We put robots beside CNC lathes in small job shops, and the arms we can buy eat our margin. I want our own six-axis articulated arm for 10 kg, blank and gripper together. The load's centre can sit 100 mm ahead of the tool flange and 50 mm off its axis. We'll build about 60 a year. The first few go straight to customers who are already waiting, so we have little money or time for tooling. Aim for €15,000 in parts and machining per arm.

It needs to reach 1,200 mm from the waist axis to the wrist centre, turn 300° at the waist, and come back to a point within ±0.1 mm. I'd like at least 130°/s on the three big axes and 200°/s on the three at the wrist. Grippers bolt to ISO 9409-1-40-4-M6. The foot, without the cables' plugs, has to fit a 550 mm square on the floor. Keep the robot under 220 kg, because that's what our customers' hoists manage.

It lives in a fenced cell with coolant drips and fine chips. Machine doors tear off anything loose, so no cables hanging along the arm. Bring air and a few signals for the gripper up to the elbow at least. The control cabinet stands apart, and everything must unplug at the foot. If the power goes, the arm must hold its load in any pose. Our fitter also works alone, so he must be able to change the shoulder's motor without propping the arm up.

## Design

**What the load does to each joint**

1. **Worst pose.** I choose links of 630 and 730 mm, with the forearm 135 mm above the elbow axis, and 145 mm from the wrist centre to the flange. The wrist centre reaches 630 + √(135² + 730²) = 1,372 mm. At the required 1,200 mm the elbow still stands at about 122°, so the arm works away from its straight, singular pose. Stretched out, the load hangs 1.62 m from the shoulder: 10 × 9.81 × 1.62 = 159 N m. I estimate that the links raise this to about 505 N m at the shoulder and 170 at the elbow. At bend and roll it is 10 × 9.81 × 0.25 = 25, plus 2 for the wrist. At the twist it is 10 × 9.81 × 0.05 = 5.

2. **Serial arm or parallel link.** A parallel link would bring the elbow's drive down to the shoulder. Motor and reducer weigh 11.1 kg, so it saves at most 11.1 × 9.81 × 0.63 = 69 N m of 505. For that it adds a second link with its own bearings. I keep the drive at the elbow.

**Cables inside, so motors beside the axes**

3. **Hollow joints.** A door can't tear what runs inside. Waist, shoulder and elbow get hollow cycloidal reducers, each with a steel tube of 35 mm bore. The roll joint has a smaller acetal tube. The motors must then sit off the axes, through spur gears at waist and elbow and belts elsewhere.

4. **Waist motor in the pedestal.** Outside the 344 mm column, a 130 mm motor would reach 172 + 130 = 302 mm from the waist axis, past the foot at the front, side and back, and stand open to knocks and coolant. Hung inside, the 162 mm long motor ends 14 mm above the floor, and the foot stays at 487 × 476 mm.

5. **Backlash ahead of the reducer.** The waist gears have 0.12 mm of play at 82 mm radius. Divided by the reducer's 32.54, that is 0.07 mm at the stretched flange. Behind the reducer the same gears would show over 2 mm.

**A shoulder that holds without its motor**

6. **Worm and belt.** A spur pair like the waist's loses less power. But taking its motor off would take away the only brake. So the motor lies beside the housing and drives an eight-start worm by a belt. The worm doesn't lock, so its tail carries a second brake of 8 N m. The stretched arm needs 505 / 120 = 4.2 N m there. The price is an oil bath and a gear train that passes on only 62% of the motor's torque.

**Drive by drive**

| Axis | Needs, N m | Reducer rated | Motor × ratio, then after losses | Brake at the joint |
|---|---|---|---|---|
| Waist | acceleration only | 490 | 3.2 × 121 = 387, 300 | 970 |
| Shoulder | 505 | 640 | 8.6 × 120 = 1,032, 640 | 1,440 and 960 |
| Elbow | 170 | 265 | 2.4 × 121 = 290, 228 | 484 |
| Roll | 27 | 39 | 0.64 × 80 = 51, 35 | 104 |
| Bend | 27 | 31 | 0.32 × 140 = 45, 31 | 45 |
| Twist | 5 | 16 | 0.32 × 50 = 16, 11 | 16 |

7. **Bearings and joints.** Each reducer carries its link in its own bearings; at the bend, a ball bearing helps on the far side. At the shoulder's 1,200 N m peak, the eight M10 that hold its reducer to the housing, on a 116 mm circle, each pass on 1,200 / (8 × 0.058) = 2.6 kN by friction. Class 12.9 clamps with about 47 kN, or 29 after the wrench's scatter, which holds 3.5 at a friction of 0.12.

8. **Stops.** The waist's 20 mm steel pin takes 900 / 0.128 = 7 kN at the drive's peak, about 175 MPa in bending. S355 yields at 345, so it bears that. In an overrun at full speed the pin bends and is replaced. The elbow has two such pins, and the shoulder ends on two pads. That they stop the arm at full speed isn't shown: the energy they must take has to be worked out before release, and they must grow if it is too much.

**Links: iron below, aluminium above**

9. **Lower parts.** Pedestal, turntable and shoulder housing are iron castings. The arm never lifts them, and the hoist's limit leaves room for them.

10. **Lower arm.** It stands to one side of the forearm's plane. About 45 kg hang some 0.12 m beside it, which twists it by at least 50 N m. That calls for a closed box, cast in A356 with 7 mm walls. A milling block would weigh about 50 kg, and no cutter could hollow it.

11. **Wrist.** A twist motor in the wrist would need its cable to cross the bend axis. I put both 100 W motors in the forearm and take the twist across by a belt and a mitre pair. The controller must then turn the twist motor along with the bend. The mitre play is 0.3 mm at 15 mm radius. Behind it the 50:1 reducer leaves 0.02 mm at 50 mm off the flange's axis.

12. **Covers.** An injection mould would have to be paid back over 60 to 120 covers a year. Lower arm and forearm get vacuum-formed ABS, held on steel sleeves so that the screws don't crush the sheet. The shoulder belt could catch a hand while the arm is being taught, so a box of folded steel sheet covers it and leaves gaps of about 2 to 4 mm. The box reaches 166 mm from the shoulder axis. The folded forearm, with its roll at zero, passes at 135 + 630 × cos 80° − 65 = 179. Rolled by about 55°, the corners of its motor covers pass at 135 + 630 × cos 80° − 102 = 142, so the controller must keep the rolled forearm off the box.

**Wiring**

13. Two sockets on the pedestal take power and signals. Two junction boards each gather up to four encoders onto one trunk. A 6 mm air line and an eight-core cable end at the elbow's lid. Clips or ties hold the harness on either side of the big joints, and the twist is spread over roughly 500 mm of loose cable.

**How the pieces are made**

- Iron and A356 links: sand cast with cores, then milled and bored. Joint faces must be open to the cutter, and cast walls need draft.
- Wrist housing and motor bracket: milled from block, with every pocket open to a straight tool.
- Caps, tubes, pulleys, pins and tool flange: turned from bar.
- Gears and pinions: turned, hobbed and case-hardened.
- Motor plates, hood, apron and belt guards: laser-cut, and folded where needed. Slots in the belt drives' motor plates tension the belts.
- Bought: motors, reducers, worm set and its brake, mitre gears, belts, bearings, seals and connectors.

**Assembly and service**

1. Fit the waist motor from below, then reducer, cable tube, turntable and shoulder housing.
2. Bolt the shoulder reducer to the lower arm on the bench, then both to the housing. Add the wheel and its cover, screw the worm into the wheel, and close it with caps and brake.
3. Add bracket, shoulder motor, belt and guard, then the elbow with its drive, and the roll drive.
4. Add the forearm's neck and body. Their screws go in through access holes that are plugged afterwards.
5. Build up the wrist in the fork, fit its motors and belts, plug in the harness, and close the covers.

Once its guard is off, the shoulder motor comes off with its belt and plate while the worm's brake holds. The waist motor comes out downward, with the robot lifted. On the hoist it could drop on the fitter's arms, so he first bolts its foot to a stand that is open below, a workshop tool welded from steel tube. With its pinion and end screw the motor is 222 mm long, so a height of 500 mm leaves room for his hands. The stand needs no wider base than the foot, because it is bolted to the robot's own four floor anchors. The stretched arm loads them with 505 N m, and a pull of 200 N at the shoulder adds 200 × 0.975 = 195. That makes 700, against the moving arm's peak of 1,200. He bolts the stand down while the robot hangs to one side of it.

**Check against the brief**

- 10 kg at 100 and 50 mm: met at rest by calculation. The bend is tightest, at 27 of 31 N m. The torques in motion and the tilting load on the reducers' bearings are to be tested.
- Reach 1,200 mm: met, 1,372.
- Waist 300°: met, 340.
- Speeds: the drives are set for 148, 150 and 175°/s, then 225, 225 and 360. To be tested under load, since the shoulder, elbow and bend motors run above their rated speeds beyond 100, 149 and 128°/s.
- ±0.1 mm: to be tested.
- Flange standard: met, four M6 on a 40 mm circle, pilots of 50 and 25 mm and a 6 mm pin hole.
- Foot: met, 493 × 476 mm with the sockets, of 550.
- Under 220 kg: about 185 by estimate, to be weighed.
- Power cut: met at rest by calculation, by the brakes in the table. When the shoulder's brake stops the moving arm, the elbow's sees an estimated 460 of its 484 N m. That is too close to call: it must be tested, and a stronger brake fitted if it slips.
- Shoulder motor changed without a prop: met by calculation, 8 N m against 4.2. The elbow has one brake only, so the forearm must be propped when that motor is changed.
- Coolant and chips: to be tested. Gears are sealed, but the shoulder belt's guard has gaps at its edges, the elbow hood is open below, and the lower arm's five windows bare the harness. The windows need cover plates, which aren't in the model yet; guard and hood must close further if the test wets what they cover.
- No cables hanging along the arm: met for most of the robot's own, missed for the gripper's lines, which run outside from the elbow, and for the shoulder motor's leads, which loop outside on the turret. These leads need a cover that still lets air to the motor, whose heat under it has to be tested. The gripper's lines must go on through the roll tube to the forearm's front, with couplings inside the elbow that part for a new roll belt, and leave a short sleeved loop over the wrist; whether six lines can twist in the tube's 19 mm bore has to be tried. The controller must limit the twist to what that loop bears.
- Air and signals to the elbow, and unplugging at the foot: met, by a 6 mm line and eight cores, and by two sockets for the robot, one for the gripper and a push-in air fitting on the pedestal.
- €15,000: not costed. Sand castings, formed covers, laser-cut plates and one type of motor for bend and twist serve it, but quotes must be added up before release.
- Little tooling: not shown. Seven castings need patterns and core boxes, and two covers need forms; I have to ask for their price and delivery.

Two more risks remain. The reducers' outlines must be confirmed with their makers before patterns are cut, and the three wrist axes have only the controller's limits. It must cut their torque when one is passed, and what an overrun does to the harness has to be worked out.

The model below still lacks the cover plates for the lower arm's windows, the cover for the shoulder motor's leads and the longer gripper lines, which I have to add. All three hold up its release: coolant and chips can reach the harness through the windows, a machine door can tear the open leads, and the gripper lines change the forearm's casting.

design.py (build123d, millimetres) builds the pieces and their assembly, and ends with product, the parts list, where each made piece names the folder of its shop programs. Its other words: bodies: what moves as one, the first standing still; joins: how the copies of a body hold; joints: a tree, each at 0 in the pose drawn; couples: gears, screws, belts and cables; cables: drawn only; order: each copy with the way it comes from, and how far; show: about six seconds of the product at work; stands: false if it is held, hung or bolted down; mounted: what a wall, door or bench holds; yearly: how many are made in a year; spec: the ratings, loads, sizes and flows of such a product; drives: what moves each axis; tools: tool points with their payload. Part 1 of 5:

FILE: design.py
"""Six-axis articulated arm for 10 kg: cast links, hollow reducers, and the harness inside."""

import math
from dataclasses import dataclass
from functools import cache

from build123d import *


# ---------------------------------------------------------------- Axes and pose
SHOULDER_HEIGHT = 475
LOWER_ARM = 630
ELBOW_OFFSET = 135
FOREARM = 730
HAND = 145
WAIST_ANGLE, SHOULDER_ANGLE, ELBOW_ANGLE, ROLL_ANGLE, BEND_ANGLE = 100, -7.5, -8.5, -6, 39
WAIST_RANGE, SHOULDER_RANGE, ELBOW_RANGE = (-170, 170), (-100, 100), (-150, 80)  # the turntable ends the shoulder's
ROLL_RANGE, BEND_RANGE, TWIST_RANGE = (-180, 180), (-120, 120), (-360, 360)

# A face is a Location whose z points out of the metal; x is forward and y is left on every link.
DOWN, LEFT, RIGHT, FRONT, BACK = Rot(180, 0, 0), Rot(-90, 0, 0), Rot(90, 0, 0), Rot(0, 90, 0), Rot(0, -90, 0)

# ---------------------------------------------------------------- Fits and standards
FIT = 0.04  # comes off every pilot and keyed shaft
PRESS = 0.01  # goes on pins' shanks (m6) and bearing journals (k5); half of it on small journals
RUN = 0.1  # between the moving parts of a bought unit
LEAD_IN = 0.5
EDGE_BREAK = 0.4  # on the rims of the castings' milled faces; the drawing leaves it out
DOWEL_PLAY = 0.3  # over a dowel's free end
STOCK = 3  # on cast faces that are machined
DRAFT = 1.5
CORE_PRINT = 25
TOOLING_HOLE, TOOLING_SINK = 6, (16, 5)  # bolt a large casting to the mill's plate; diameter and depth of the room for a head
PITCH = {3: 0.5, 4: 0.7, 5: 0.8, 6: 1, 8: 1.25, 10: 1.5, 12: 1.75, 25: 1.5}
CLEARANCE = {3: 3.4, 4: 4.5, 5: 5.5, 6: 6.6, 8: 9, 10: 11, 12: 13.5}  # ISO 273, medium
HEAD = {3: 5.5, 4: 7, 5: 8.5, 6: 10, 8: 13, 10: 16, 12: 18}  # ISO 4762
SOCKET = {3: 2.5, 4: 3, 5: 4, 6: 5, 8: 6, 10: 8, 12: 10}
COUNTERBORE = {3: 6.5, 4: 8, 5: 10, 6: 11, 8: 15, 10: 18, 12: 20}
WASHER = {3: (7, 3.2, 0.5), 4: (9, 4.3, 0.8), 5: (10, 5.3, 1), 8: (16, 8.4, 1.6)}  # ISO 7089, 300 HV, on the motor plates' slots and on the roll tube's flange
# Cap screws are class 12.9 and button screws 10.9; in aluminium all are tightened as class 8.8.
# They go in with medium thread locker, but for the earth screws, which have spring washers, and the screws of the plastic covers.
# The end screws only hold keyed hubs on their shafts: M6 at 5 N m, M3 at 0.6 N m. The acetal roll tube's screws take 0.2 N m.
# Those of the ABS covers go in dry at 1.2 N m, each down on a flanged steel sleeve that takes its force off the sheet; the board cap's at 0.15 N m.
SLEEVE, SLEEVE_BORE, SLEEVE_FLANGE, SLEEVE_SHANK, SLEEVE_LENGTH = 6, 4.2, 10, 2.6, 3.4
LINK_DOWEL, SMALL_DOWEL = (6, 16), (5, 10)  # clock each link on its reducers
# These dowels are diamond pins, pressed in with their two lands across the radius: the pilot centres the link, and the pin,
# which leaves about 0.1 each way along the radius, only clocks it. Width of a land, and slope of the flanks
DIAMOND_LAND, DIAMOND_FLANK = 1, 30
# Each axis is set to zero by a pin through both its links, or by a gauge that bridges a hole in each; diameter and depth
ZERO_PIN, GAUGE_HOLE = (8, 10), (4, 6)
KEY = {8: (2, 1.2, 1), 14: (5, 3, 2.3), 19: (6, 3.5, 2.8), 20: (6, 3.5, 2.8), 22: (6, 3.5, 2.8)}  # DIN 6885: width, depth in the shaft, depth in the hub


def polar(radius, angle):
    return radius * math.cos(math.radians(angle)), radius * math.sin(math.radians(angle))


def ring(circle, count, start=0):
    return tuple(polar(circle / 2, start + 360 * k / count) for k in range(count))


def corners(a, b, x=0, y=0):
    return tuple((x + i * a, y + j * b) for i, j in ((1, 1), (-1, 1), (-1, -1), (1, -1)))


def rod(d, start, end):
    return Solid.make_cylinder(d / 2, end - start, Plane.XY.offset(start))


def block(xs, ys, zs):
    return Solid.make_box(xs[1] - xs[0], ys[1] - ys[0], zs[1] - zs[0], Plane((xs[0], ys[0], zs[0])))


def half_section(points):
    return Face(Wire.make_polygon([(r, 0, z) for r, z in points]))


def cut(face, tool, spots=((0, 0),)):
    add([face * Pos(*spot) * tool for spot in spots], mode=Mode.SUBTRACT)


def bore(face, d, depth, lead_in=LEAD_IN, spots=((0, 0),)):
    """A flat-bottomed bore with a chamfered mouth."""
    mouth = [(d / 2 + lead_in, 0), (d / 2, -lead_in)] if lead_in else [(d / 2, 0)]
    cut(face, Solid.revolve(half_section([(0, 0), *mouth, (d / 2, -depth), (0, -depth)]), 360, Axis.Z), spots)


def blind(face, spots, d, depth, drill, beyond):
    """Tapped or reamed holes, with the pilot drill and its 140 degree point beyond them."""
    floor = depth + beyond
    points = [(0, 0), (d / 2, 0), (d / 2, -depth), (drill / 2, -depth), (drill / 2, -floor), (0, -floor - drill / 2 * math.tan(math.radians(20)))]
    cut(face, Solid.revolve(half_section(points), 360, Axis.Z), spots)


def dowel_holes(face, spots, d, depth):
    blind(face, spots, d, depth, d - 0.2, 1)


def dowel_seat(face, spots, dowel=LINK_DOWEL, play=0):
    """For half of a dowel's length."""
    dowel_holes(face, spots, dowel[0], dowel[1] / 2 + play)


def pin_holes(face, d, depth, spots=((0, 0),)):
    """Drilled or reamed in a jig, down to the drill's point."""
    cut(face, Solid.revolve(half_section([(0, 0), (d / 2, 0), (d / 2, -depth), (0, -depth - d / 2 * math.tan(math.radians(20)))]), 360, Axis.Z), spots)


def plug_hole(face, depth):
    """A drilled way for grease, tapped at its mouth."""
    cut(face, rod(NIPPLE_THREAD.d, -NIPPLE_THREAD.depth, 0))
    cut(face, rod(NIPPLE_THREAD.d - PITCH[NIPPLE_THREAD.d], -depth, 0))


def tooling_holes(face, spots, thickness):
    """Through holes, sunk on both sides by a twist drill."""
    (d, sunk), r = TOOLING_SINK, TOOLING_HOLE / 2
    side = [(0, 0), (d / 2, 0), (d / 2, sunk), (r, sunk + (d / 2 - r) * math.tan(math.radians(31)))]
    cut(face, Solid.revolve(half_section([(x, -z) for x, z in side] + [(x, z - thickness) for x, z in side[::-1]]), 360, Axis.Z), spots)


def wrap(*wheels):
    """The outline that a band takes anticlockwise round wheels (x, y, radius); a negative radius is a hollow, 0 a corner."""
    runs, edges = [], []
    for (x0, y0, r0), (x1, y1, r1) in zip(wheels, wheels[1:] + wheels[:1]):
        out = math.degrees(math.atan2(y1 - y0, x1 - x0) - math.acos((r0 - r1) / math.hypot(x1 - x0, y1 - y0)))
        runs.append((Vector(x0, y0) + polar(r0, out), Vector(x1, y1) + polar(r1, out), out))
    for (start, end, out), (onward, _, next_out), (x, y, r) in zip(runs, runs[1:] + runs[:1], wheels[1:] + wheels[:1]):
        edges.append(Edge.make_line(start, end))
        if r:
            turn = (next_out - out) % 360 - 360 * (r < 0)
            edges.append(Edge.make_three_point_arc(end, Vector(x, y) + polar(r, out + turn / 2), onward))
    return Face(Wire(edges))


def hollow(face, outline, depth, draft, radius):
    """A cast pocket, with draft and a fillet round its floor."""
    pocket = Solid.extrude_taper(outline, Vector(0, 0, -depth), draft)
    cut(face, pocket.fillet(radius, pocket.faces().sort_by(Axis.Z)[0].edges()))


def disc(d):
    return Face(Wire.make_circle(d / 2))


def grown(wheels, by):
    return wrap(*((x, y, r + by) for x, y, r in wheels))


def rounded(xs, ys, radius):
    """The wheels of a rectangle with round corners."""
    return tuple((x, y, radius) for x, y in corners((xs[1] - xs[0]) / 2 - radius, (ys[1] - ys[0]) / 2 - radius, sum(xs) / 2, sum(ys) / 2))


def drafted(outline, parting, above, below, draft=DRAFT):
    """A cast prism that narrows both ways from its parting plane."""
    for amount, way in ((above, 1), (below, -1)):
        if amount:
            extrude(parting * outline, amount, dir=Plane(parting).z_dir * way, taper=draft)


@dataclass(frozen=True)
class Screws:
    """A pattern of cap screws. Its face is the joint, with z toward the heads; grip runs from there to the heads, or to their washers."""

    d: int
    length: int
    grip: float
    spots: tuple = ((0, 0),)
    button: bool = False
    washers: bool = False

    @property
    def name(self):
        return f"{'ISO7380' if self.button else 'ISO4762'} M{self.d}x{self.length}"

    @property
    def head_seat(self):
        return self.grip + (WASHER[self.d][2] if self.washers else 0)

    @property
    def depth(self):
        return math.ceil(self.length - self.head_seat + 1.5 * PITCH[self.d])

    def tap(self, face, through=0):
        if through:
            cut(face, rod(self.d, -through, 0), self.spots)
        else:
            blind(face, self.spots, self.d, self.depth, self.d - PITCH[self.d], 2 * PITCH[self.d])

    def clear(self, face, sunk=0):
        cut(face, rod(CLEARANCE[self.d], 0, self.grip), self.spots)
        if sunk:
            cut(face, rod(COUNTERBORE[self.d], self.grip, self.grip + sunk), self.spots)

    def on(self, face):
        screw = make_screw(self.d, self.length, self.button)
        return [face * Pos(*spot, self.head_seat) * screw for spot in self.spots]

    def threads(self, face, through=0):
        return [thread(self.d, face * Pos(*spot), through or self.depth) for spot in self.spots]


def thread(d, face, depth, male=False, pitch=0):
    return {"male": male, "d": d, "pitch": pitch or PITCH[d], "from": list(face.position), "to": list((face * Pos(0, 0, -depth)).position)}


@dataclass(frozen=True)
class Turned:
    """A round piece from z = start upward; outside and inside are steps of (diameter, end). Outer corners are chamfered."""

    start: float
    outside: tuple
    inside: tuple = ()
    edge: float = LEAD_IN
    taper: float = 0  # draws the first chamfer out to this length

    @property
    def end(self):
        return self.outside[-1][1]

    def points(self):
        sides = []
        for steps in (self.outside, self.inside or ((0, self.end),)):
            starts = (self.start, *(end for _, end in steps))
            sides.append([Vector(d / 2, z) for (d, end), start in zip(steps, starts) for z in (start, end)])
        sharp, points = sides[0] + sides[1][::-1], []
        for before, corner, after in zip(sharp[-1:] + sharp, sharp, sharp[1:] + sharp[:1]):
            come, go = corner - before, after - corner
            size = min(self.edge, come.length / 3, go.length / 3) if corner.X and come.cross(go).Z > 0 else 0
            points += [corner - come.normalized() * size, corner + go.normalized() * size] if size else [corner]
        if self.taper:
            points[1] = Vector(points[1].X, self.start + self.taper)
        return [(p.X, p.Y) for p in points]

    def section(self):
        return half_section(self.points())


# ---------------------------------------------------------------- Bought drives
@dataclass(frozen=True)
class Motor:
    """An AC servo with brake and encoder: shaft along +z from the flange face, plugs toward +x. The shaft's end is ordered with its shoulder."""

    name: str
    frame: int
    pilot: int
    pilot_height: float
    screws: Screws
    lengths: tuple  # stator, brake, encoder
    shaft: int
    collar: float  # to the shoulder that a pinion or pulley stops on
    seat: float
    end_screw: Screws
    grams: tuple  # stator, rotor, brake, encoder
    seal: tuple = ()  # DIN 3760, where the shaft stands in grease

    @property
    def tip(self):
        return self.collar + self.seat

    @property
    def plug_size(self):
        return min(self.frame / 3, 24)

    def outlet(self, encoder, side=0):
        """The middle of a plug, or the point on one side where its lead leaves."""
        along = self.lengths[0] + self.lengths[1] + self.lengths[2] / 2 if encoder else 0.6 * self.lengths[0]
        return self.frame / 2 + self.plug_size / 2, side * self.plug_size / 2, -along


PROUD = 0.5  # a keyed hub stands beyond its shaft, so that the end screw clamps it
BIG_END, SMALL_END = Screws(6, 16, 3 + PROUD), Screws(3, 8, 1.5 + PROUD, button=True)
WAIST_MOTOR = Motor("AC servo motor 1.0 kW 3.2 N m 3000 rpm, 130 flange, oil seal, 24 V brake 8 N m, 17-bit absolute encoder", 130, 110, 6, Screws(8, 25, 13, ring(145, 4, 45)), (92, 40, 30), 22, 27.5, 22.5, BIG_END, (4300, 1500, 1200, 400), (25, 40, 7))
SHOULDER_MOTOR = Motor("AC servo motor 1.8 kW 8.6 N m 2000 rpm (3000 at most), 130 flange, 24 V brake 12 N m, 17-bit absolute encoder", 130, 110, 6, Screws(8, 20, 12, ring(145, 4, 45)), (124, 42, 34), 22, 27.5, 22.5, BIG_END, (5800, 2100, 1300, 400))
ELBOW_MOTOR = Motor("AC servo motor 750 W 2.4 N m 3000 rpm (5000 at most), 80 flange, oil seal, 24 V brake 4 N m, 17-bit absolute encoder", 80, 70, 3, Screws(5, 14, 8, ring(90, 4, 45)), (88, 36, 25), 19, 17.5, 17.5, BIG_END, (1700, 600, 700, 200), (22, 35, 7))
ROLL_MOTOR = Motor("AC servo motor 200 W 0.64 N m 3000 rpm, 60 flange, 24 V brake 1.3 N m, 17-bit absolute encoder", 60, 50, 3, Screws(4, 12, 6, ring(70, 4, 45)), (56, 36, 24), 14, 16, 12.5, SMALL_END, (580, 200, 400, 120))
WRIST_MOTOR = Motor("AC servo motor 100 W 0.32 N m 3000 rpm (6000 at most), 40 flange, 24 V brake 0.32 N m, 17-bit absolute encoder", 40, 30, 2.5, Screws(4, 8, 4, ring(46, 4, 45)), (50, 28, 20), 8, 10, 12.5, SMALL_END, (320, 100, 200, 80))
ANGLED_PLUGS = ((28, -18, -58), (24, 18, -138))  # on the shoulder motor: diameter, across, along
ANGLED_PLUG_HEIGHT, ANGLED_PLUG_LENGTH = 30, 40
BRAKE_BOX = ((-112, -60), (0, 50), (-164, -126))  # under the shoulder motor

TUBE, TUBE_BORE, TUBE_FLANGE, TUBE_LIP = 40, 35, 66, 5
TUBE_SEAL = (TUBE, 52, 7)  # DIN 3760
TUBE_SCREWS, TUBE_CORD = Screws(4, 12, TUBE_LIP, ring(56, 4, 45)), 46
TUBE_BUSH = Turned(-8, ((TUBE_BORE + 0.7, 0), (TUBE - 1, 3)), ((TUBE_BORE - 2, 3),), 1, taper=1.5)  # in each mouth, keeps the cables off the steel
# Its neck leaves a bead at its tip, which the bench press snaps into a groove in the tube. Diameter, start and end, from the tube's mouth
BUSH_NECK, BUSH_GROOVE = (TUBE_BORE - FIT, -6, 0), (TUBE_BORE + 0.9, -8.4, -5.9)
INPUT, INPUT_BORE, INPUT_PILOT = 64, 42, 3
CARRIER_PILOT, CASE_COVER = 4, 9
CORD = 2  # of all O-rings, squeezed by a fifth
CORD_GROOVE, CORD_SEAT = (2.7, 1.6), 2.8  # width and depth in a face; the chamfer that holds one under a cap


@dataclass(frozen=True)
class Cycloid:
    """A hollow cycloidal reducer with its own angular-contact pair; z = 0 is the face that its flange lies on."""

    name: str
    ratio: float
    flange: int
    spigot: int
    spigot_length: int
    body_top: int
    carrier: int
    top: int
    input_end: int  # beyond top: driven from the carrier's side; the carrier is bolted through, and the case has a cover
    case_screws: Screws
    carrier_screws: Screws
    input_screws: Screws
    grams: tuple  # case, carrier, input

    @property
    def through(self):
        return self.input_end > 0

    @property
    def back(self):
        return (CASE_COVER + 1 if self.through else 2) - self.spigot_length

    @property
    def input_face(self):
        return Pos(0, 0, self.input_end) * (Rot() if self.through else DOWN)

    @property
    def tube_face(self):
        return Pos(0, 0, -self.spigot_length) * DOWN if self.through else Pos(0, 0, self.top)

    @property
    def case_dowel(self):
        return ((Vector(self.case_screws.spots[0]).length, 0),)

    @property
    def carrier_dowel(self):
        return ((Vector(self.carrier_screws.spots[0]).length, 0),)


# All six reducers are sealed units. Their outer sizes and hole patterns are estimates for units of these ratings
BIG_CASE, INPUT_RING = Screws(8, 35, 22, ring(196, 12, 15)), ring(53, 6, 0)
WAIST_REDUCER = Cycloid("hollow cycloidal reducer 32.54:1, 490 N m, 1225 peak", 32.54, 216, 176, 20, 38, 148, 46, -43, BIG_CASE, Screws(10, 30, 16, ring(116, 8, 22.5)), Screws(4, 25, 17, INPUT_RING), (5200, 7400, 1400))
SHOULDER_REDUCER = Cycloid("hollow cycloidal reducer 33:1, 640 N m, 1600 peak, through-bolt type, with a lip seal in its input", 33, 216, 176, 24, 38, 148, 46, 79, Screws(8, 40, BIG_CASE.grip, BIG_CASE.spots), Screws(10, 60, 45, ring(116, 8, 22.5)), Screws(4, 40, 31, INPUT_RING), (5500, 7700, 1700))
ELBOW_REDUCER = Cycloid("hollow cycloidal reducer 36.57:1, 265 N m, 660 peak", 36.57, 180, 148, 18, 30, 118, 38, -27, Screws(6, 30, 18, ring(164, 12, 15)), Screws(8, 25, 14, ring(92, 8, 22.5)), Screws(4, 20, 13, INPUT_RING), (3000, 3900, 1000))


# ---------------------------------------------------------------- Gears and belts
@dataclass(frozen=True)
class Gear:
    """Involute teeth, 20 degrees, right-handed if helical; a worm's flanks are straight along its axis. In the middle plane a tooth points along +x."""

    module: float
    teeth: int
    width: float
    helix: float = 0
    backlash: float = 0.06

    @property
    def radius(self):
        return self.module * self.teeth / 2 / math.cos(math.radians(self.helix))

    @property
    def tip(self):
        return 2 * (self.radius + self.module)

    @property
    def twist(self):
        return math.degrees(self.width * math.tan(math.radians(self.helix)) / self.radius)

    @property
    def lead(self):
        return 360 * self.width / self.twist

    @property
    def root(self):
        return self.radius - 1.25 * self.module

    @property
    def pressure(self):
        return math.atan(math.tan(math.radians(20)) / math.cos(math.radians(self.helix)))

    def half_tooth(self, r):
        """In degrees, at a radius."""
        at_pitch, slope = math.pi / 2 / self.teeth - self.backlash / 2 / self.radius, math.tan(self.pressure)
        if self.helix > 45:
            return math.degrees(at_pitch + slope * (1 - r / self.radius))
        roll = math.acos(min(self.radius * math.cos(self.pressure) / r, 1))
        return math.degrees(at_pitch + slope - self.pressure - math.tan(roll) + roll)

    def outline(self):
        root = self.root
        radii = [root + 2.25 * self.module * k / 5 for k in range(6)]
        flank = [(r, self.half_tooth(r)) for r in radii]
        step, edges = 360 / self.teeth, []
        for middle in (k * step for k in range(self.teeth)):
            up, down = [polar(r, middle - a) for r, a in flank], [polar(r, middle + a) for r, a in flank[::-1]]
            edges += [Edge.make_spline(up), Edge.make_three_point_arc(up[-1], polar(radii[-1], middle), down[0]), Edge.make_spline(down)]
            edges.append(Edge.make_three_point_arc(down[-1], polar(root, middle + step / 2), polar(root, middle + step - flank[0][1])))
        return Face(Wire(edges))


@dataclass(frozen=True)
class Pulley:
    """For an HTD belt: a flange at z = 0, and the teeth above it."""

    pitch: int
    teeth: int
    bore: int
    flange: float
    width: float
    pilot: tuple = ()  # a recess in the flange: diameter and depth

    @property
    def tip(self):
        return self.pitch * self.teeth / math.pi - {5: 1.14, 8: 1.37}[self.pitch]

    @property
    def groove(self):
        """The wheels of a groove on +x to ISO 13050, profile H: a round root, flared flanks and rounded tips."""
        root, depth, tip = {5: (1.6, 2.1, 0.5), 8: (2.7, 3.4, 0.9)}[self.pitch]
        side, wide = root + tip, self.pitch
        land = math.sqrt((self.tip / 2 - tip) ** 2 - side ** 2)
        mouth = ((land + wide, wide, 0), (land + tip, wide, 0), (land, side, -tip))
        return (*mouth, (self.tip / 2 - depth + root, 0, root), *((x, -y, r) for x, y, r in mouth[::-1]))

    @property
    def rim(self):
        return round(self.tip + 5)

    @property
    def blank(self):
        return Turned(0, ((self.rim, self.flange), (self.tip, self.width)), (self.pilot,) * bool(self.pilot) + ((self.bore, self.width),), 0.3)


WAIST_GEAR, WAIST_PINION = Gear(2, 82, 20), Gear(2, 22, WAIST_MOTOR.seat + PROUD)
ELBOW_GEAR, ELBOW_PINION = Gear(1.5, 86, 16), Gear(1.5, 26, ELBOW_MOTOR.seat + PROUD)
# The worm and its throated wheel are a gear maker's matched set, with the ends turned to order. They run in polyglycol oil
WORM, WHEEL, WORM_CENTRES, WHEEL_RIM = Gear(2.5, 8, 44, 60, 0.06), Gear(2.5, 30, 20, 30, 0.04), 63, 93
MITRE, MITRE_FACE, MITRE_HUB = Gear(1.5, 20, 12, backlash=0.15), 6, 20  # stock gears
WAIST_CENTRES, ELBOW_CENTRES = WAIST_GEAR.radius + WAIST_PINION.radius, ELBOW_GEAR.radius + ELBOW_PINION.radius
WORM_NOSE = 20
SHOULDER_PULLEY, WORM_PULLEY = (Pulley(8, 22, shaft, 2, SHOULDER_MOTOR.seat + PROUD) for shaft in (SHOULDER_MOTOR.shaft, WORM_NOSE))
SMALL_WIDTH = WRIST_MOTOR.seat + PROUD
ROLL_MOTOR_PULLEY, WRIST_PULLEY = Pulley(5, 20, ROLL_MOTOR.shaft, 1.5, SMALL_WIDTH), Pulley(5, 20, WRIST_MOTOR.shaft, 1.5, SMALL_WIDTH)
ROLL_PULLEY = Pulley(5, 32, 26, 1.5, SMALL_WIDTH, (42, 1.5))
BEND_PULLEY = Pulley(5, 28, WRIST_MOTOR.shaft, 1.5, SMALL_WIDTH)
BELT = {5: (9, 1.7), 8: (20, 2.6)}  # width and back, by pitch
SHOULDER_CENTRES, SHOULDER_BELT_ANGLE = 180, 11
ROLL_CENTRES, ROLL_BELT_ANGLE = 134.7, 17
BEND_CENTRES, TWIST_CENTRES = 127.3, 200
SLOT_TRAVEL = 5  # tensions a belt
PINION_WASHER = (30, CLEARANCE[6], 3)
BIG_FLANGE, SMALL_FLANGE = (SHOULDER_PULLEY.rim, CLEARANCE[6], 3), (WRIST_PULLEY.rim, CLEARANCE[3], 1.5)

# ---------------------------------------------------------------- Pedestal, with its connectors toward -x
PEDESTAL_HEIGHT, PEDESTAL_FLARE, PEDESTAL_WALL, PEDESTAL_TOP, PEDESTAL_EDGE = 265, 3, 9, 14, 10
PEDESTAL_PLAN = ((0, 0, 172), (-224, 80, 25), (-224, -80, 25))
ANCHORS, ANCHOR_HOLE, ANCHOR_SEAT = ((78, 197), (-262, 135), (-262, -135), (78, -197)), 18, 36  # for M16
# For DIN 580 eyebolts, to lift it by; their eyes, 54 across, turn 7 clear of the column
EYEBOLTS, EYEBOLT_SEAT, SPOTFACE = Screws(12, 20, 0, ((30, 216), (-214, 158), (-214, -158), (30, -216))), 30, 2
FOOT_HEIGHT, FOOT_CORNERS, FOOT_EARS = 26, [(x, y, 32) for x, y in ANCHORS], [(x, y, 22) for x, y in EYEBOLTS.spots]
FOOT_PLAN = ((0, 0, 193), FOOT_CORNERS[0], FOOT_EARS[0], *FOOT_CORNERS[1:3], FOOT_EARS[3], FOOT_CORNERS[3])
FOOT_PINS, FOOT_PIN = ((-160, 162), (-160, -162)), (12, 15)  # locate it on its bed
WAIST_MOTOR_Z, WAIST_FLOOR_Z, WAIST_CASE_WALL, PINION_BORE = 176, 198, 12, 54
GEAR_ROOM_STEP, PINION_ROOM = 4, ((PINION_BORE, 5), (16, 11))  # diameter, and depth beyond the motor's shaft
WAIST_PAD = ((0, 0, 105), (-164, 59, 11), (-164, -59, 11))
PANEL_X, PANEL_Z, PANEL_SIZE, PANEL_WALL, PANEL_SHEET = -266, 140, (160, 176), 26, 6
PANEL_OPENING = rounded((-66, 66), (-74, 74), 11)
PANEL_SCREWS = Screws(5, 14, PANEL_SHEET, (*corners(73, 81), (73, 0), (-73, 0)))
SOCKET_SIDE, SOCKET_SIZE, SOCKET_CUTOUT = 53, (93, 43, 28), (65, 35)  # heavy-duty housings of size 10B
SOCKET_SCREWS = Screws(4, 10, 4, corners(41.5, 16))
HATCH_OPENING, HATCH_PLAN, HATCH_SHEET = rounded((-30, -2), (-22, 22), 4), rounded((-47, 11), (-28, 28), 5), 2  # over the backup cell
HATCH_SCREWS = Screws(4, 8, HATCH_SHEET, ((-41, 0), (5, 0)), True)
# Air and signals for the tool go in at the connector plate and come out at the elbow's lid
TOOL_INLETS, TOOL_OUTLETS = Screws(10, PANEL_SHEET, 0, ((-57, 64), (-57, 22))), Screws(10, PANEL_SHEET, 0, ((13, 30), (-13, 30)))
EARTH_LUG, EARTH_WASHER = 1, (11, CLEARANCE[5], 1.2)  # the tinned lug lies on bare metal, sealed with contact grease
EARTH_SCREW, PANEL_EARTH = Screws(5, 10, EARTH_LUG + EARTH_WASHER[2]), DOWN * Pos(-54, 0) * Rot(0, 0, 180)
# A cast lug meets a steel pin in a soft sleeve. The pin bears the drive's peak; in an overrun at full speed it bends, and is renewed
STOP_PIN, STOP_DEPTH, STOP_HEIGHT, BUFFER = 20, 40, 32, 26
STOP_BLANK = Turned(-STOP_DEPTH, ((STOP_PIN + 3 * PRESS, STOP_HEIGHT),), edge=1)
WAIST_STOP_RADIUS, WAIST_STOP_BOSS, WAIST_LUG = 128, (48, 50), (16, 111, 32)  # width and depth; thickness, inner radius and height
WAIST_ZERO, PAD, BUFFER_STUD = ring(248, 1, 222), (30, 12), Screws(8, 10, 0)
# Two lines lead the waist's grease in and out at the connector plate
NIPPLE_THREAD, WAIST_GREASE, GREASE_LINE = Screws(6, 6, 0), ((20, 74), (56, -74)), 6
# The grease comes in through the floor; its way out rises in the case's wall, and a slanted hole opens it above the gear
GREASE_RISER, OVERFLOW, OVERFLOW_SLANT = 58, (4, 13), 45  # the slanted hole's diameter and length
BULKHEADS, BULKHEAD_LENGTH, GREASE_BEND = Screws(10, PANEL_SHEET, 0, ((54, 14), (54, -14))), 18, (11, 18)  # the bend's height and reach

# What holds the harness on both sides of each joint
CLIP_BAND, CLIP_WIDTH, CLIP_SCREW = 1.5, 12, Screws(4, 8, 2, button=True)


@dataclass(frozen=True)
class Clip:
    """A rubber-lined P-clip; reach and height run from its screw to the middle of its loop."""

    d: int

    @property
    def reach(self):
        return self.d / 2 + 6

    @property
    def height(self):
        return self.d / 2 + CLIP_BAND


# The harness packs to 20 across and a pair of encoder leads to 10, so their clips squeeze them by 1; the big clip closes on two couplings.
HARNESS_CLIP, LEAD_CLIP, BIG_CLIP = Clip(19), Clip(9), Clip(24)
SHORT_SPACER, LONG_SPACER, SPACER_STUD = 18, 28, Screws(4, 6, 0)
LADDER_X, LADDER_Y, LADDER_WIDTH, LADDER_FOOT, LADDER_HEIGHT = -40, 75, 24, (-7, 12.5), 78
LADDER_SLOT, LADDER_RUNGS, LADDER_SCREWS = (6, 3), range(18, 73, 9), Screws(4, 8, 1.5, ((-6, 0), (6, 0)), True)
TIE, POWER_TIE, SIGNAL_TIE = (4.8, 1.2), (18, 72, 9.2), (27, 72, 8.2)  # width and thickness; two rungs, and the thickest cable
HOUSING_CLIP_Z, ARM_CLIPS_Z, ELBOW_CLIP_AT, BARREL_CLIP_AT = -75, (255, 352), (0, 42), (76, 94)
MOTOR_LEADS_AT, WRIST_LEADS_X = (-38, 50), 62  # the lead clips: x and z on the elbow motor's face, and x on the barrel's floor
COUPLING = (BIG_CLIP.d / 2, 40)  # two in the barrel's clip part the wrist motors' leads
GROMMET, GROMMET_HOLES = 8, ((-4.5, 3, 6), (4.5, 3, 6), (-3.5, -4.5, 5), (3.5, -4.5, 5))  # length; y, z, diameter

# ---------------------------------------------------------------- Turret
SKIRT_Z, SKIRT, SKIRT_WALL, TABLE_Z, TABLE, TABLE_EDGE, TABLE_BORE = 270, 326, 9, 338, 276, 8, 70
CARRIER_Z = PEDESTAL_HEIGHT + WAIST_REDUCER.top
PAD_SPOTS = ((72, 93), (-72, 93))
HOUSING_RADIUS, HOUSING_RIGHT, HOUSING_LEFT, HOUSING_SIDE = 86, -62, 33, 88  # about the shoulder axis
HOUSING_BOTTOM, HOUSING_FOOT, HOUSING_TOE = TABLE_Z - SHOULDER_HEIGHT, 22, 118
HOUSING_SCREWS = Screws(12, 45, HOUSING_FOOT, corners(102, 28, 0, -14))
HOUSING_DOWELS, HOUSING_DOWEL = ((102, -14), (-102, -14)), (8, 24)  # a round dowel and a diamond pin
WORM_Y, WORM_Z, WHEEL_BORE, WHEEL_BORE_END, INPUT_CLEARANCE = -22, -WORM_CENTRES, 96, 2, 70
TUNNEL, TUNNEL_HEIGHT = 44, 39  # for the harness
TUNNEL_PLAN = ((0, 0, TUNNEL / 2), (0, HOUSING_RIGHT - 2 * STOCK, TUNNEL / 2))
# With its caps off, the worm screws back through its wheel until the rear bearing stands clear of the housing for a puller.
# The seals' lands lie below the bearings' seats and above the keyed ends, so that neither a bearing nor a keyway passes over what seals.
WORM_BEARING, WORM_SHOULDER, WORM_SEAL = (25, 52, 15), 65, (24, 40, 7)  # 6205
WORM_JOURNAL_END, WORM_BALL = WORM_SHOULDER + WORM_BEARING[2], 8
WHEEL_BEARING, WHEEL_SHOULDER = (65, 85, 10), -48  # 6813
BRACKET_FRONT, BRACKET_OUT, BRACKET_WALL = 70, -126, 6
PULLEY_X = BRACKET_FRONT + SHOULDER_MOTOR.collar
WORM_SHIM = (WORM_BEARING[1] - RUN, 42, 0.5)  # DIN 988, under the rear cap, chosen to leave 0.02 to 0.05 of end play
# A spring-applied brake on the worm's tail holds the arm if the belt fails or is taken off
WORM_BRAKE_AT, WORM_TAIL, WORM_TAIL_SEAT = 8.5, 14, 16
WORM_TAIL_AT = -HOUSING_SIDE - WORM_BRAKE_AT - 1
WORM_BRAKE, WORM_BRAKE_SCREWS = Turned(0, ((78, 32),), ((30, 4), (56, 12), (30, 22), (0, 32)), 1), Screws(4, 40, 32, ring(65, 4, 22.5))
WORM_BRAKE_DISC = Turned(1.5, ((26, 4 + RUN), (54, 12 - RUN), (26, 1 + WORM_TAIL_SEAT)), ((WORM_TAIL, 1 + WORM_TAIL_SEAT),))
WORM_BLANK = Turned(WORM_TAIL_AT - WORM_TAIL_SEAT, (
    (WORM_TAIL - FIT, WORM_TAIL_AT), (WORM_SEAL[0], -WORM_JOURNAL_END), (WORM_BEARING[0] + PRESS, WORM_SHIM[2] - WORM_SHOULDER), (31, -WORM.width / 2), (WORM.tip, WORM.width / 2),
    (31, WORM_SHOULDER), (WORM_BEARING[0] + PRESS, WORM_JOURNAL_END), (WORM_SEAL[0], PULLEY_X), (WORM_NOSE - FIT, PULLEY_X + SHOULDER_MOTOR.seat),
))
# Behind each seal a slinger throws what weeps into a chamber of the cap, and a slot drains that downward, clear of brake and belt
WORM_SEAL_AT, WEEP_ROOM, WEEP_FLOOR, SLINGER, SLINGER_AT = -5.5, 44, 3.5, (36, WORM_SEAL[0] - 0.4, 2), 4.5
WEEP_SLOT, WEEP_SLOT_DEPTH = ((-44, 0, 3), (-18, 0, 3)), 3
WORM_CAP = Turned(WORM_JOURNAL_END - HOUSING_SIDE, ((WORM_BEARING[1] - FIT, 0), (78, WORM_BRAKE_AT)), ((44, WORM_SEAL_AT - LEAD_IN), (WORM_SEAL[1], WORM_SEAL_AT + WORM_SEAL[2]), (28, WEEP_FLOOR), (WEEP_ROOM, WORM_BRAKE_AT)))
WORM_CAP_SCREWS = Screws(4, 12, 4, ring(65, 4, 67.5))
OIL_PLUG, OIL_PITCH, OIL_PLUG_LENGTH, OIL_THREAD, OIL_PLUG_HEAD, BREATHER_SEAT = 10, 1, 8, 10, 14, 24  # DIN 908 M10 x 1
WHEEL_END = WHEEL_SHOULDER - WHEEL_BEARING[2] - WORM_Y
WHEEL_SEAT = 18  # the reducer's input meets the wheel here
WHEEL_BLANK = Turned(WHEEL_END, ((WHEEL_BEARING[0] + PRESS, WHEEL_SHOULDER - WORM_Y), (70, -WHEEL.width / 2), (WHEEL_RIM, WHEEL.width / 2), (70, WHEEL_SEAT + INPUT_PILOT)), ((INPUT_BORE, WHEEL_SEAT), (INPUT, WHEEL_SEAT + INPUT_PILOT)))
WHEEL_COVER = Turned(HOUSING_RIGHT - WHEEL_SHOULDER, ((WHEEL_BORE - FIT, 0), (120, 10)), ((WHEEL_BEARING[1] - PRESS, -3.5), (78, -1), (44, 3), (TUBE_SEAL[1], 10)))  # its shoulder stays 0.5 off the bearing
WHEEL_COVER_SCREWS = Screws(4, 20, 10, ring(109, 6, 0))
BRACKET_PLAN = ((40, 40, 30), (-40, 40, 30), (-58, -36, 12), (-22, -125, 10), (22, -125, 10), (60, -88, 10))
BRACKET_POCKET, BRACKET_CHANNEL = (122, 17), rounded((-24, 24), (-131, 24), 12)
BRACKET_SCREWS = Screws(8, 70, 55, ((48, 50), (-48, 50), (-60, -33), (60, -33)))
BOOT_Z, BOOT_THREAD, BOOT_BORE, BOOT_NUT, BOOT_BEND, BOOT_DROOP = -114, 25, 17, 8, 70, 25
BOOT_SHAPE = ((0, 28), (15, 28), (32, 29), (65, 40), (100, 48), (130, 44), (160, 30), (185, 25))  # along it, diameter
SHOULDER_MOTOR_AT = Vector(WORM_Y, WORM_Z) + polar(SHOULDER_CENTRES, 180 - SHOULDER_BELT_ANGLE)  # y, z
SHOULDER_PLATE, SHOULDER_PLATE_PLAN = 8, rounded((-102, 43), (66, 272), 14)
SHOULDER_PLATE_SCREWS = Screws(8, 25, SHOULDER_PLATE, corners(38, 10, -16, 100), washers=True)  # the lower two are reached between the belt's runs
SHOULDER_GUARD_SPAN, GUARD_SPACER = ((-98, 7), (-16, 235)), 55  # over the shoulder belt: z, -y
SHOULDER_GUARD_SPOTS = ((-88, 105), (-88, 222), (-5, 100))
SHOULDER_GUARD_SCREWS, SHOULDER_GUARD_STUDS = Screws(4, 8, 1.5, SHOULDER_GUARD_SPOTS, True), Screws(4, 6, 0, SHOULDER_GUARD_SPOTS)

# ---------------------------------------------------------------- Lower arm, along z from the shoulder axis
ARM_FACE, ARM_SKIN, ARM_BACK, ARM_EDGE = 75, 77, 108, 3
ARM_PLAN = ((0, 0, 111), (0, 500, 90), (0, LOWER_ARM, 76), (0, 500, 90))
ARM_RECESS, ARM_RECESS_DEPTH = ((60, 146, 8), (52, 520, 8), (-52, 520, 8), (-60, 146, 8)), 5
ARM_WINDOWS = (
    ((58, 152, 5), (57, 196, 5), (28, 152, 5)),
    ((-28, 152, 5), (-57, 196, 5), (-58, 152, 5)),
    ((0, 196, 6), (36, 270, 6), (-36, 270, 6)),
    ((34, 338, 6), (0, 406, 6), (-34, 338, 6)),
    ((0, 446, 6), (34, 506, 6), (-34, 506, 6)),
)
ARM_HUB_OPENING, ARM_HEAD_POCKET, ARM_LIP, ARM_LIP_SPAN = 140, 116, 12, (40, 635)
# Between its hubs the arm is a closed box, which follows the inside of its cover
ARM_WALL, ARM_GAP, ARM_BOX_SPAN, ARM_COLLAR, ARM_CLIP_PAD = 7, 1.5, (75, 560), 102, 132
ARM_FLANK_ROUND, ARM_ROOF_ROUND = 25, 45  # the box runs out in rounds, its flanks at the hub and its roof at the head
ARM_FLOOR, ARM_FLOOR_SPAN, ARM_HEAD_FLOOR = ARM_SKIN + ARM_RECESS_DEPTH + ARM_WALL, (125, 520), 96
ARM_TOOLING = corners(72, 110, 0, 310)  # four holes bolt it to the router
ELBOW_STOP_RADIUS, ELBOW_STOP_ANGLE, ELBOW_LUG, ELBOW_LUG_END = 107, -55, 30, 57
ARM_COVER_WALL, ARM_COVER_DRAFT, ARM_COVER_EDGE = 2.3, 3, 10
ARM_COVER_SIDE = ((-130, 121), (-45, 123), (100, 164), (560, 131), (730, 127))  # z, y
ARM_COVER_SCREWS, ARM_COVER_HOLE = Screws(4, 12, SLEEVE_LENGTH, button=True), SLEEVE + 1  # the formed sheet stays thicker at its rim than drawn
ARM_COVER_STATIONS = ((0, 65), (0, 400), (1, 112))  # which flank, and how far along it

# ---------------------------------------------------------------- Elbow, about its axis
ELBOW_LEFT = ARM_FACE + CARRIER_PILOT - ELBOW_REDUCER.top
ELBOW_RIGHT, ELBOW_FLOOR, ELBOW_REAR, ELBOW_FRONT = -17, -5, -96, 108
ELBOW_PLAN = ((ELBOW_FRONT - 6, 78, 10), (ELBOW_REAR + 6, 78, 10), (ELBOW_REAR + 16, -40, 20), (-32, -112, 16), (32, -112, 16), (ELBOW_FRONT - 16, -45, 20))
ELBOW_STOPS, ELBOW_ZERO = ring(2 * ELBOW_STOP_RADIUS, 1, 44) + ring(2 * ELBOW_STOP_RADIUS, 1, 136), ring(2 * ELBOW_STOP_RADIUS, 1, ELBOW_STOP_ANGLE)
ELBOW_GREASE, CLIP_SEAT = ((55, 20), (-55, 20)), 12
ELBOW_TOOLING = ((-86, 44), (94, 16), (67, -70), (-60, -72))
BARREL, BARREL_BORE, BARREL_FRONT, BARREL_FLOOR = 136, 120, 183, 96
TOWER_X, TOWER, TOWER_BORE, TOWER_TOP = 78, 86, 56, 232
CABLE_WINDOW, BELT_WINDOW, WINDOW_FLOOR = rounded((-56, 36), (58, 116), 9), rounded((118, 140), (82, 147), 9), -24
ROLL_LUG, ROLL_LUG_OUT, ROLL_MOTOR_X = rounded((84, 109), (68, 130), 5), -95, 105
HOOD_LEDGES = (-60, 50)
ROLL_MOTOR_AT = Vector(0, ELBOW_OFFSET) + polar(ROLL_CENTRES, 180 + ROLL_BELT_ANGLE)  # y, z
ROLL_PLATE, ROLL_PLATE_PLAN = 8, rounded((66, 132), (72, 172), 6)
GUARD_SPAN, GUARD_REACH, GUARD_GAP, GUARD_SPOTS = (66, 134), (33, 173), 5, ((77, 96), (110, 165))  # over the roll belt: z, -y, and to the barrel
GUARD_SCREWS, GUARD_STUDS = Screws(4, 8, 1.5, GUARD_SPOTS, True), Screws(4, 6, 0, GUARD_SPOTS)
ROLL_PLATE_SCREWS = Screws(5, 18, ROLL_PLATE, ((80, 83), (116, 83)), washers=True)
LID_SHEET, LID_SCREWS = 4, Screws(4, 12, 4, ring(BARREL - 14, 3, 0), True)
SHEET, SHEET_BEND, CORNER_GAP = 1.5, 2, 0.3
HOOD_SIDE, HOOD_TOP, HOOD_BOTTOM, HOOD_NOSE, HOOD_STEP, HOOD_RELIEF = -180, 141.5, -108, 148, 65, 3
HOOD_KNEE, HOOD_CHAMFER, HOOD_EDGE, HOOD_TAIL, HOOD_TONGUE = 56, 48, -69.5, 14, -36
HOOD_TONGUE_TOP, HOOD_ARCH = 118, BARREL + 2
HOOD_REAR_SCREWS = Screws(4, 10, SHEET, ((-25, 2), (40, 2)), True)
HOOD_TOP_SCREWS = Screws(4, 8, SHEET, tuple((x, -80) for x in HOOD_LEDGES), True)
APRON_Y, APRON_Z, APRON_RETURN, APRON_NOTCH = (-78, 54), (-165, 64), 15, -97
APRON_WING = ((120, -40), (186, 22), (196, APRON_Z[1]))  # x, z; it guards the gap to the lower arm
APRON_HOLE, APRON_HOLES = CLEARANCE[8], ((148, 52), (162, 20))  # x, z; in the wing, for a bracket of the tool's hoses
APRON_SCREWS = Screws(4, 10, SHEET, corners(35, 15, -5, 13), True)
BOARD, BOARD_THICKNESS, BOARD_HOLE, BOARD_SPOTS, BOARD_SPACER, STAND_OFF = 78, 1.6, 3.2, ring(68, 3, 90), 18, 6
CAP_ROOM = STAND_OFF + BOARD_THICKNESS + BOARD_SPACER
BOARD_CAP = Turned(0, ((TOWER, CAP_ROOM + 4),), ((TOWER - 5, CAP_ROOM), (0, CAP_ROOM + 4)), 2.5)
CAP_SCREWS, BOARD_SCREWS, BOARD_STUDS = Screws(3, 10, 4, BOARD_SPOTS, True), Screws(3, 8, BOARD_THICKNESS, BOARD_SPOTS, True), Screws(3, 6, BOARD_THICKNESS, BOARD_SPOTS)
TRUNK_PLUG, ENCODER_PLUG, PLUG_HEIGHT = (28, 6.7), (16, 6.7), 13  # Molex MicroClasp, which latches; 12 and 6 ways
ENCODER_PORTS = corners(9.5, 5.5, 0, 3)
TRUNK_PORT, CELL, CELL_HOLDER, CELL_AT = (0, -13), (14.5, 25), (33, 17, 12), (0, 21)  # a 1/2 AA cell

# Roll reducer: z = 0 is the barrel's front face
ROLL_RATIO, ROLL_SPIGOT, ROLL_OUTPUT, ROLL_TOP, ROLL_TUBE, ROLL_TUBE_BORE, SMALL_PILOT = 50, 104, 112, 20, 24, 19, 3
ROLL_CASE = Turned(-30, ((ROLL_SPIGOT - FIT, 0), (BARREL, 12)), ((42 + RUN, -26), (90 + RUN, 12)))
ROLL_CARRIER = Turned(-26 + RUN, ((90, 12 + RUN), (ROLL_OUTPUT - FIT, ROLL_TOP)), ((42 + RUN, -14), (60 + RUN, 2), (42 + RUN, 10), (ROLL_TUBE, ROLL_TOP)))
ROLL_PULLEY_WEB = SMALL_WIDTH - ROLL_PULLEY.pilot[1]
ROLL_INPUT_END = ROLL_MOTOR_X + ROLL_MOTOR.collar + ROLL_PULLEY_WEB - BARREL_FRONT
ROLL_INPUT = Turned(ROLL_INPUT_END, ((ROLL_PULLEY.pilot[0] - FIT, -14 + RUN), (60, 2 - RUN), (42, 10 - RUN)), ((ROLL_PULLEY.bore, 10 - RUN),))
ROLL_CASE_SCREWS, ROLL_PULLEY_SCREWS = Screws(4, 16, 7.5, ring(124, 12, 15)), Screws(3, 16, ROLL_PULLEY_WEB, ring(34, 6, 0))
ROLL_TUBE_SCREWS = Screws(3, 8, 3, ring(35, 4, 45), washers=True)

# ---------------------------------------------------------------- Forearm, along x from above the elbow axis
NECK_START, NECK_FLANGE, NECK_FLANGE_END, NECK_END, NECK_PILOT = BARREL_FRONT + ROLL_TOP - SMALL_PILOT, 126, 216, 400, 34
NECK_ROWS = ((212, 59, 59, 2), (250, 56, 56, 2), (290, 54, 54, 2.1), (330, 54, 54, 2.7), (370, 55, 55, 3.9), (408, 56, 56, 5))  # x, half width, half height, fullness
NECK_ROOM, NECK_WAY = ((180, 54), (252, 54), (258, 66), (262, 88), (270, 94), (362, 94), (383, 72)), 24  # x, diameter; and the cables' way out
NECK_CIRCLE, NECK_NOSE_WALL = 80, NECK_END - NECK_ROOM[-1][0]
NECK_SCREWS = Screws(6, 20, NECK_FLANGE_END - NECK_START - SMALL_PILOT, ring(NECK_CIRCLE, 6, 0))
NECK_DOWELS = ring(NECK_CIRCLE, 1, 90)
NECK_POCKET = (18, 34, 33.5)  # width, length, radius of its floor
# Screw and straight driver go in along each screw's axis: the neck's through its nose, before the body is on, and the body's through
# the fork's root, before the wrist and its motors are in. Plugs close the holes that stay open
ACCESS, ACCESS_PLUG, NECK_ACCESS_AT, FORK_ACCESS_AT = 12, 6, NECK_FLANGE_END + NECK_POCKET[1], 646
BODY_SIDE, BODY_WALL, BODY_RIM, BODY_REAR_WALL, FORK_GAP, FORK_BORE = 55, 7, 8, 14, 43, 63
FORK_ROOT, FORK_ROOT_SLOPE = FOREARM - 57, 32  # a ridge, whose flanks let the wrist fold back
BODY_FRONT_PLAN = ((510, 35, 100), (620, 35, 100), (FOREARM, 0, 48), (620, -35, 100), (510, -35, 100))
BODY_HEEL, BODY_WINDOW = 56, rounded((432, 630), (-25, 25), 6)
BODY_SCREWS, BODY_SPOTFACE, BODY_DOWELS = Screws(6, 30, BODY_REAR_WALL - SPOTFACE, ring(46, 6, 0)), 57, NECK_DOWELS
COVER_WALL, COVER_DRAFT, COVER_EDGE, COVER_SPACER, COVER_SEAM = 2.5, 5, 8, LONG_SPACER, 0.3
COVER_PLAN = ((424, -41, 15), *((x, z, r - 1) for x, z, r in BODY_FRONT_PLAN), (424, 41, 15))
COVER_SPOTS = ((470, 44), (600, 48), (600, -48), (470, -44))
COVER_SCREWS, COVER_STUDS, COVER_HOLE = Screws(4, 10, SLEEVE_LENGTH, COVER_SPOTS, True), Screws(4, 6, 0, COVER_SPOTS), SLEEVE + 0.5
WRIST_PLATE, WRIST_PLATE_PLAN = 4, rounded((-29, 29), (-41, 41), 5)
WRIST_PLATE_SCREWS = Screws(4, 12, WRIST_PLATE, corners(17, 33), washers=True)
FORK_FLANGE, FORK_SCREWS = 79, Screws(4, 16, 6, ring(71, 6, 0))  # of a size 17 strain wave unit

# Bend reducer, size 17: z = 0 is the body's right face
BEND_RATIO, BEND_OUTPUT, BEND_FACE, BEND_PILOT, GENERATOR = 100, 52, 28, 2, 42
BEND_CASE = Turned(-22, ((FORK_BORE - FIT, 0), (FORK_FLANGE, FORK_SCREWS.grip), (34, 9.5)), ((BEND_OUTPUT + RUN, -17), (57 + RUN, -9), (BEND_OUTPUT + RUN, 4), (10 + RUN, 9.5)))
BEND_CARRIER = Turned(BEND_FACE - BODY_SIDE, ((BEND_OUTPUT - FIT, -17 + RUN), (57, -9 - RUN), (BEND_OUTPUT, 4 - RUN)), ((0, -10), (GENERATOR + RUN, 4 - RUN)))
BEND_INPUT = Turned(-10 + RUN, ((GENERATOR, 4 - RUN), (10, WRIST_MOTOR.collar), (WRIST_MOTOR.shaft - FIT, WRIST_MOTOR.tip)))
BEND_SCREWS, BEND_DOWELS = Screws(5, 14, 6, ring(27, 6, 30)), ((-22, 0),)

# ---------------------------------------------------------------- Wrist, along x from the bend axis
WRIST_RADIUS, WRIST_SIDE, WRIST_FRONT, WRIST_EDGE, WRIST_BORE, WRIST_RECESS = 46, 40, 105, 12, 36, 66

WRIST_PLAN = ((0, 0, WRIST_RADIUS), (WRIST_FRONT, -41, 0), (WRIST_FRONT, 41, 0))
MITRE_BEARING, MITRE_BEARINGS_AT, MITRE_SHIM, MITRE_WASHER = (10, 19, 5), (25, 55), (12, 8, 1), (12, CLEARANCE[3], 1.5)  # 6800, from the cone point
MITRE_START = MITRE_BEARINGS_AT[0] - SMALL_WIDTH
MITRE_SEAT = BODY_SIDE + WRIST_MOTOR.collar
MITRE_END = MITRE_BEARINGS_AT[1] + MITRE_BEARING[2]
MITRE_SHAFT = Turned(MITRE_START + PROUD, ((WRIST_MOTOR.shaft - FIT, MITRE_BEARINGS_AT[0]), (MITRE_BEARING[0] + PRESS / 2, MITRE_END), (12.5, MITRE_SEAT), (WRIST_MOTOR.shaft - FIT, MITRE_SEAT + WRIST_MOTOR.seat)), edge=0.3)
# The mitre gears run in grease: it goes in and out by two plugs, and a lip seal and an O-ring keep it from the belt
MITRE_SEAL, MITRE_SEAL_AT, WRIST_PLUGS_Y = (MITRE_BEARING[0], 16, 4), 50, (-9, 9)
MITRE_SEATS = ((MITRE_BEARING[1], MITRE_BEARINGS_AT[0] + MITRE_BEARING[2]), (MITRE_SEAL[1], MITRE_BEARINGS_AT[1]), (MITRE_BEARING[1], MITRE_END))
FORK_BEARING, FORK_BEARING_AT, TRUNNION_FACE = (25, 37, 7), 49, 24  # 6805
FLOAT = 0.5  # between that bearing and its cap's shoulder: the reducer alone locates the wrist
TRUNNION = Turned(18, ((WRIST_BORE - FIT, TRUNNION_FACE), (58, 30), (28, FORK_BEARING_AT), (FORK_BEARING[0] + PRESS, MITRE_END)), ((22, MITRE_BEARINGS_AT[0]), *MITRE_SEATS), 0.3)
TRUNNION_SCREWS = Screws(4, 12, 6, corners(13, 21))
FORK_CAP = Turned(-11, ((FORK_BORE - FIT, 0), (FORK_FLANGE, FORK_SCREWS.grip)), ((FORK_BEARING[1], FORK_BEARING_AT + FORK_BEARING[2] + FLOAT - BODY_SIDE), (33, FORK_SCREWS.grip)))
CARTRIDGE_FACE = 79
CARTRIDGE = Turned(MITRE_BEARINGS_AT[0], ((WRIST_BORE - FIT, CARTRIDGE_FACE), (50, CARTRIDGE_FACE + 4)), (*MITRE_SEATS, (24, CARTRIDGE_FACE + 4)), 0.3)
CARTRIDGE_SCREWS = Screws(3, 10, 4, ring(43, 4, 45))

# Twist reducer, size 17: z = 0 is the wrist's front face
TWIST_RATIO, TWIST_SPIGOT, TWIST_OUTPUT, TWIST_TOP = 50, 60, 50, 22
TWIST_CASE = Turned(-17, ((TWIST_SPIGOT - FIT, 0), (FORK_FLANGE, 12)), ((18 + RUN, -13), (TWIST_OUTPUT + RUN, 2), (58 + RUN, 8), (TWIST_OUTPUT + RUN, 12)))
TWIST_CARRIER = Turned(-13 + RUN, ((TWIST_OUTPUT, 2 + RUN), (58, 8 - RUN), (TWIST_OUTPUT - FIT, TWIST_TOP)), ((GENERATOR + RUN, 4), (0, TWIST_TOP)))
TWIST_INPUT = Turned(MITRE_SEAT + 2 * FLOAT - WRIST_FRONT, ((18, -13 + RUN), (GENERATOR, 4 - RUN)), ((WRIST_MOTOR.shaft, 4 - RUN),), 0.3)  # slides on its key, clear of the shaft's shoulder
TWIST_CASE_SCREWS = Screws(4, 20, 12, FORK_SCREWS.spots)
# ISO 9409-1-40-4-M6
TOOL_CIRCLE, TOOL_PILOT, TOOL_RECESS, TOOL_RECESS_DEPTH, TOOL_PIN = 40, 50, 25, 8, 6
FLANGE_RIM, FLANGE_HEIGHT, FLANGE_SUNK = 70, HAND - WRIST_FRONT - TWIST_TOP, 4  # its screws' heads lie below the recess
TOOL_FLANGE = Turned(-SMALL_PILOT, ((FLANGE_RIM, FLANGE_HEIGHT - 6), (TOOL_PILOT - 0.02, FLANGE_HEIGHT)), ((TWIST_OUTPUT, 0), (0, FLANGE_HEIGHT - TOOL_RECESS_DEPTH), (TOOL_RECESS, FLANGE_HEIGHT)))
TOOL_SCREWS, FLANGE_DOWELS = Screws(6, 8, 0, ring(TOOL_CIRCLE, 4, 45)), ring(36, 1, 180)
FLANGE_SCREWS = Screws(4, 12, FLANGE_HEIGHT - TOOL_RECESS_DEPTH - FLANGE_SUNK, ring(16, 4, 45))

# ---------------------------------------------------------------- Machined faces, each on its own link
WAIST_SEAT = Pos(0, 0, PEDESTAL_HEIGHT)
WAIST_UNDERSIDE = Pos(0, 0, WAIST_MOTOR_Z) * DOWN
WAIST_MOTOR_FACE = Pos(-WAIST_CENTRES, 0, 0) * WAIST_UNDERSIDE
RISER_TOP = (WAIST_UNDERSIDE * Pos(*WAIST_GREASE[1], OVERFLOW[0] / 2 - GREASE_RISER)).position
WAIST_OVERFLOW = Pos(RISER_TOP) * Rot(0, 0, math.degrees(math.atan2(RISER_TOP.Y, RISER_TOP.X))) * Rot(0, -OVERFLOW_SLANT, 0) * Pos(0, 0, OVERFLOW[1])
LADDER_FACES = [WAIST_UNDERSIDE * Pos(LADDER_X, -side * LADDER_Y) * Rot(0, 0, 90 + 90 * side) for side in (1, -1)]
PANEL_FACE = Pos(PANEL_X, 0, PANEL_Z) * BACK
HOUSING_SOLE = Pos(0, 0, HOUSING_BOTTOM)
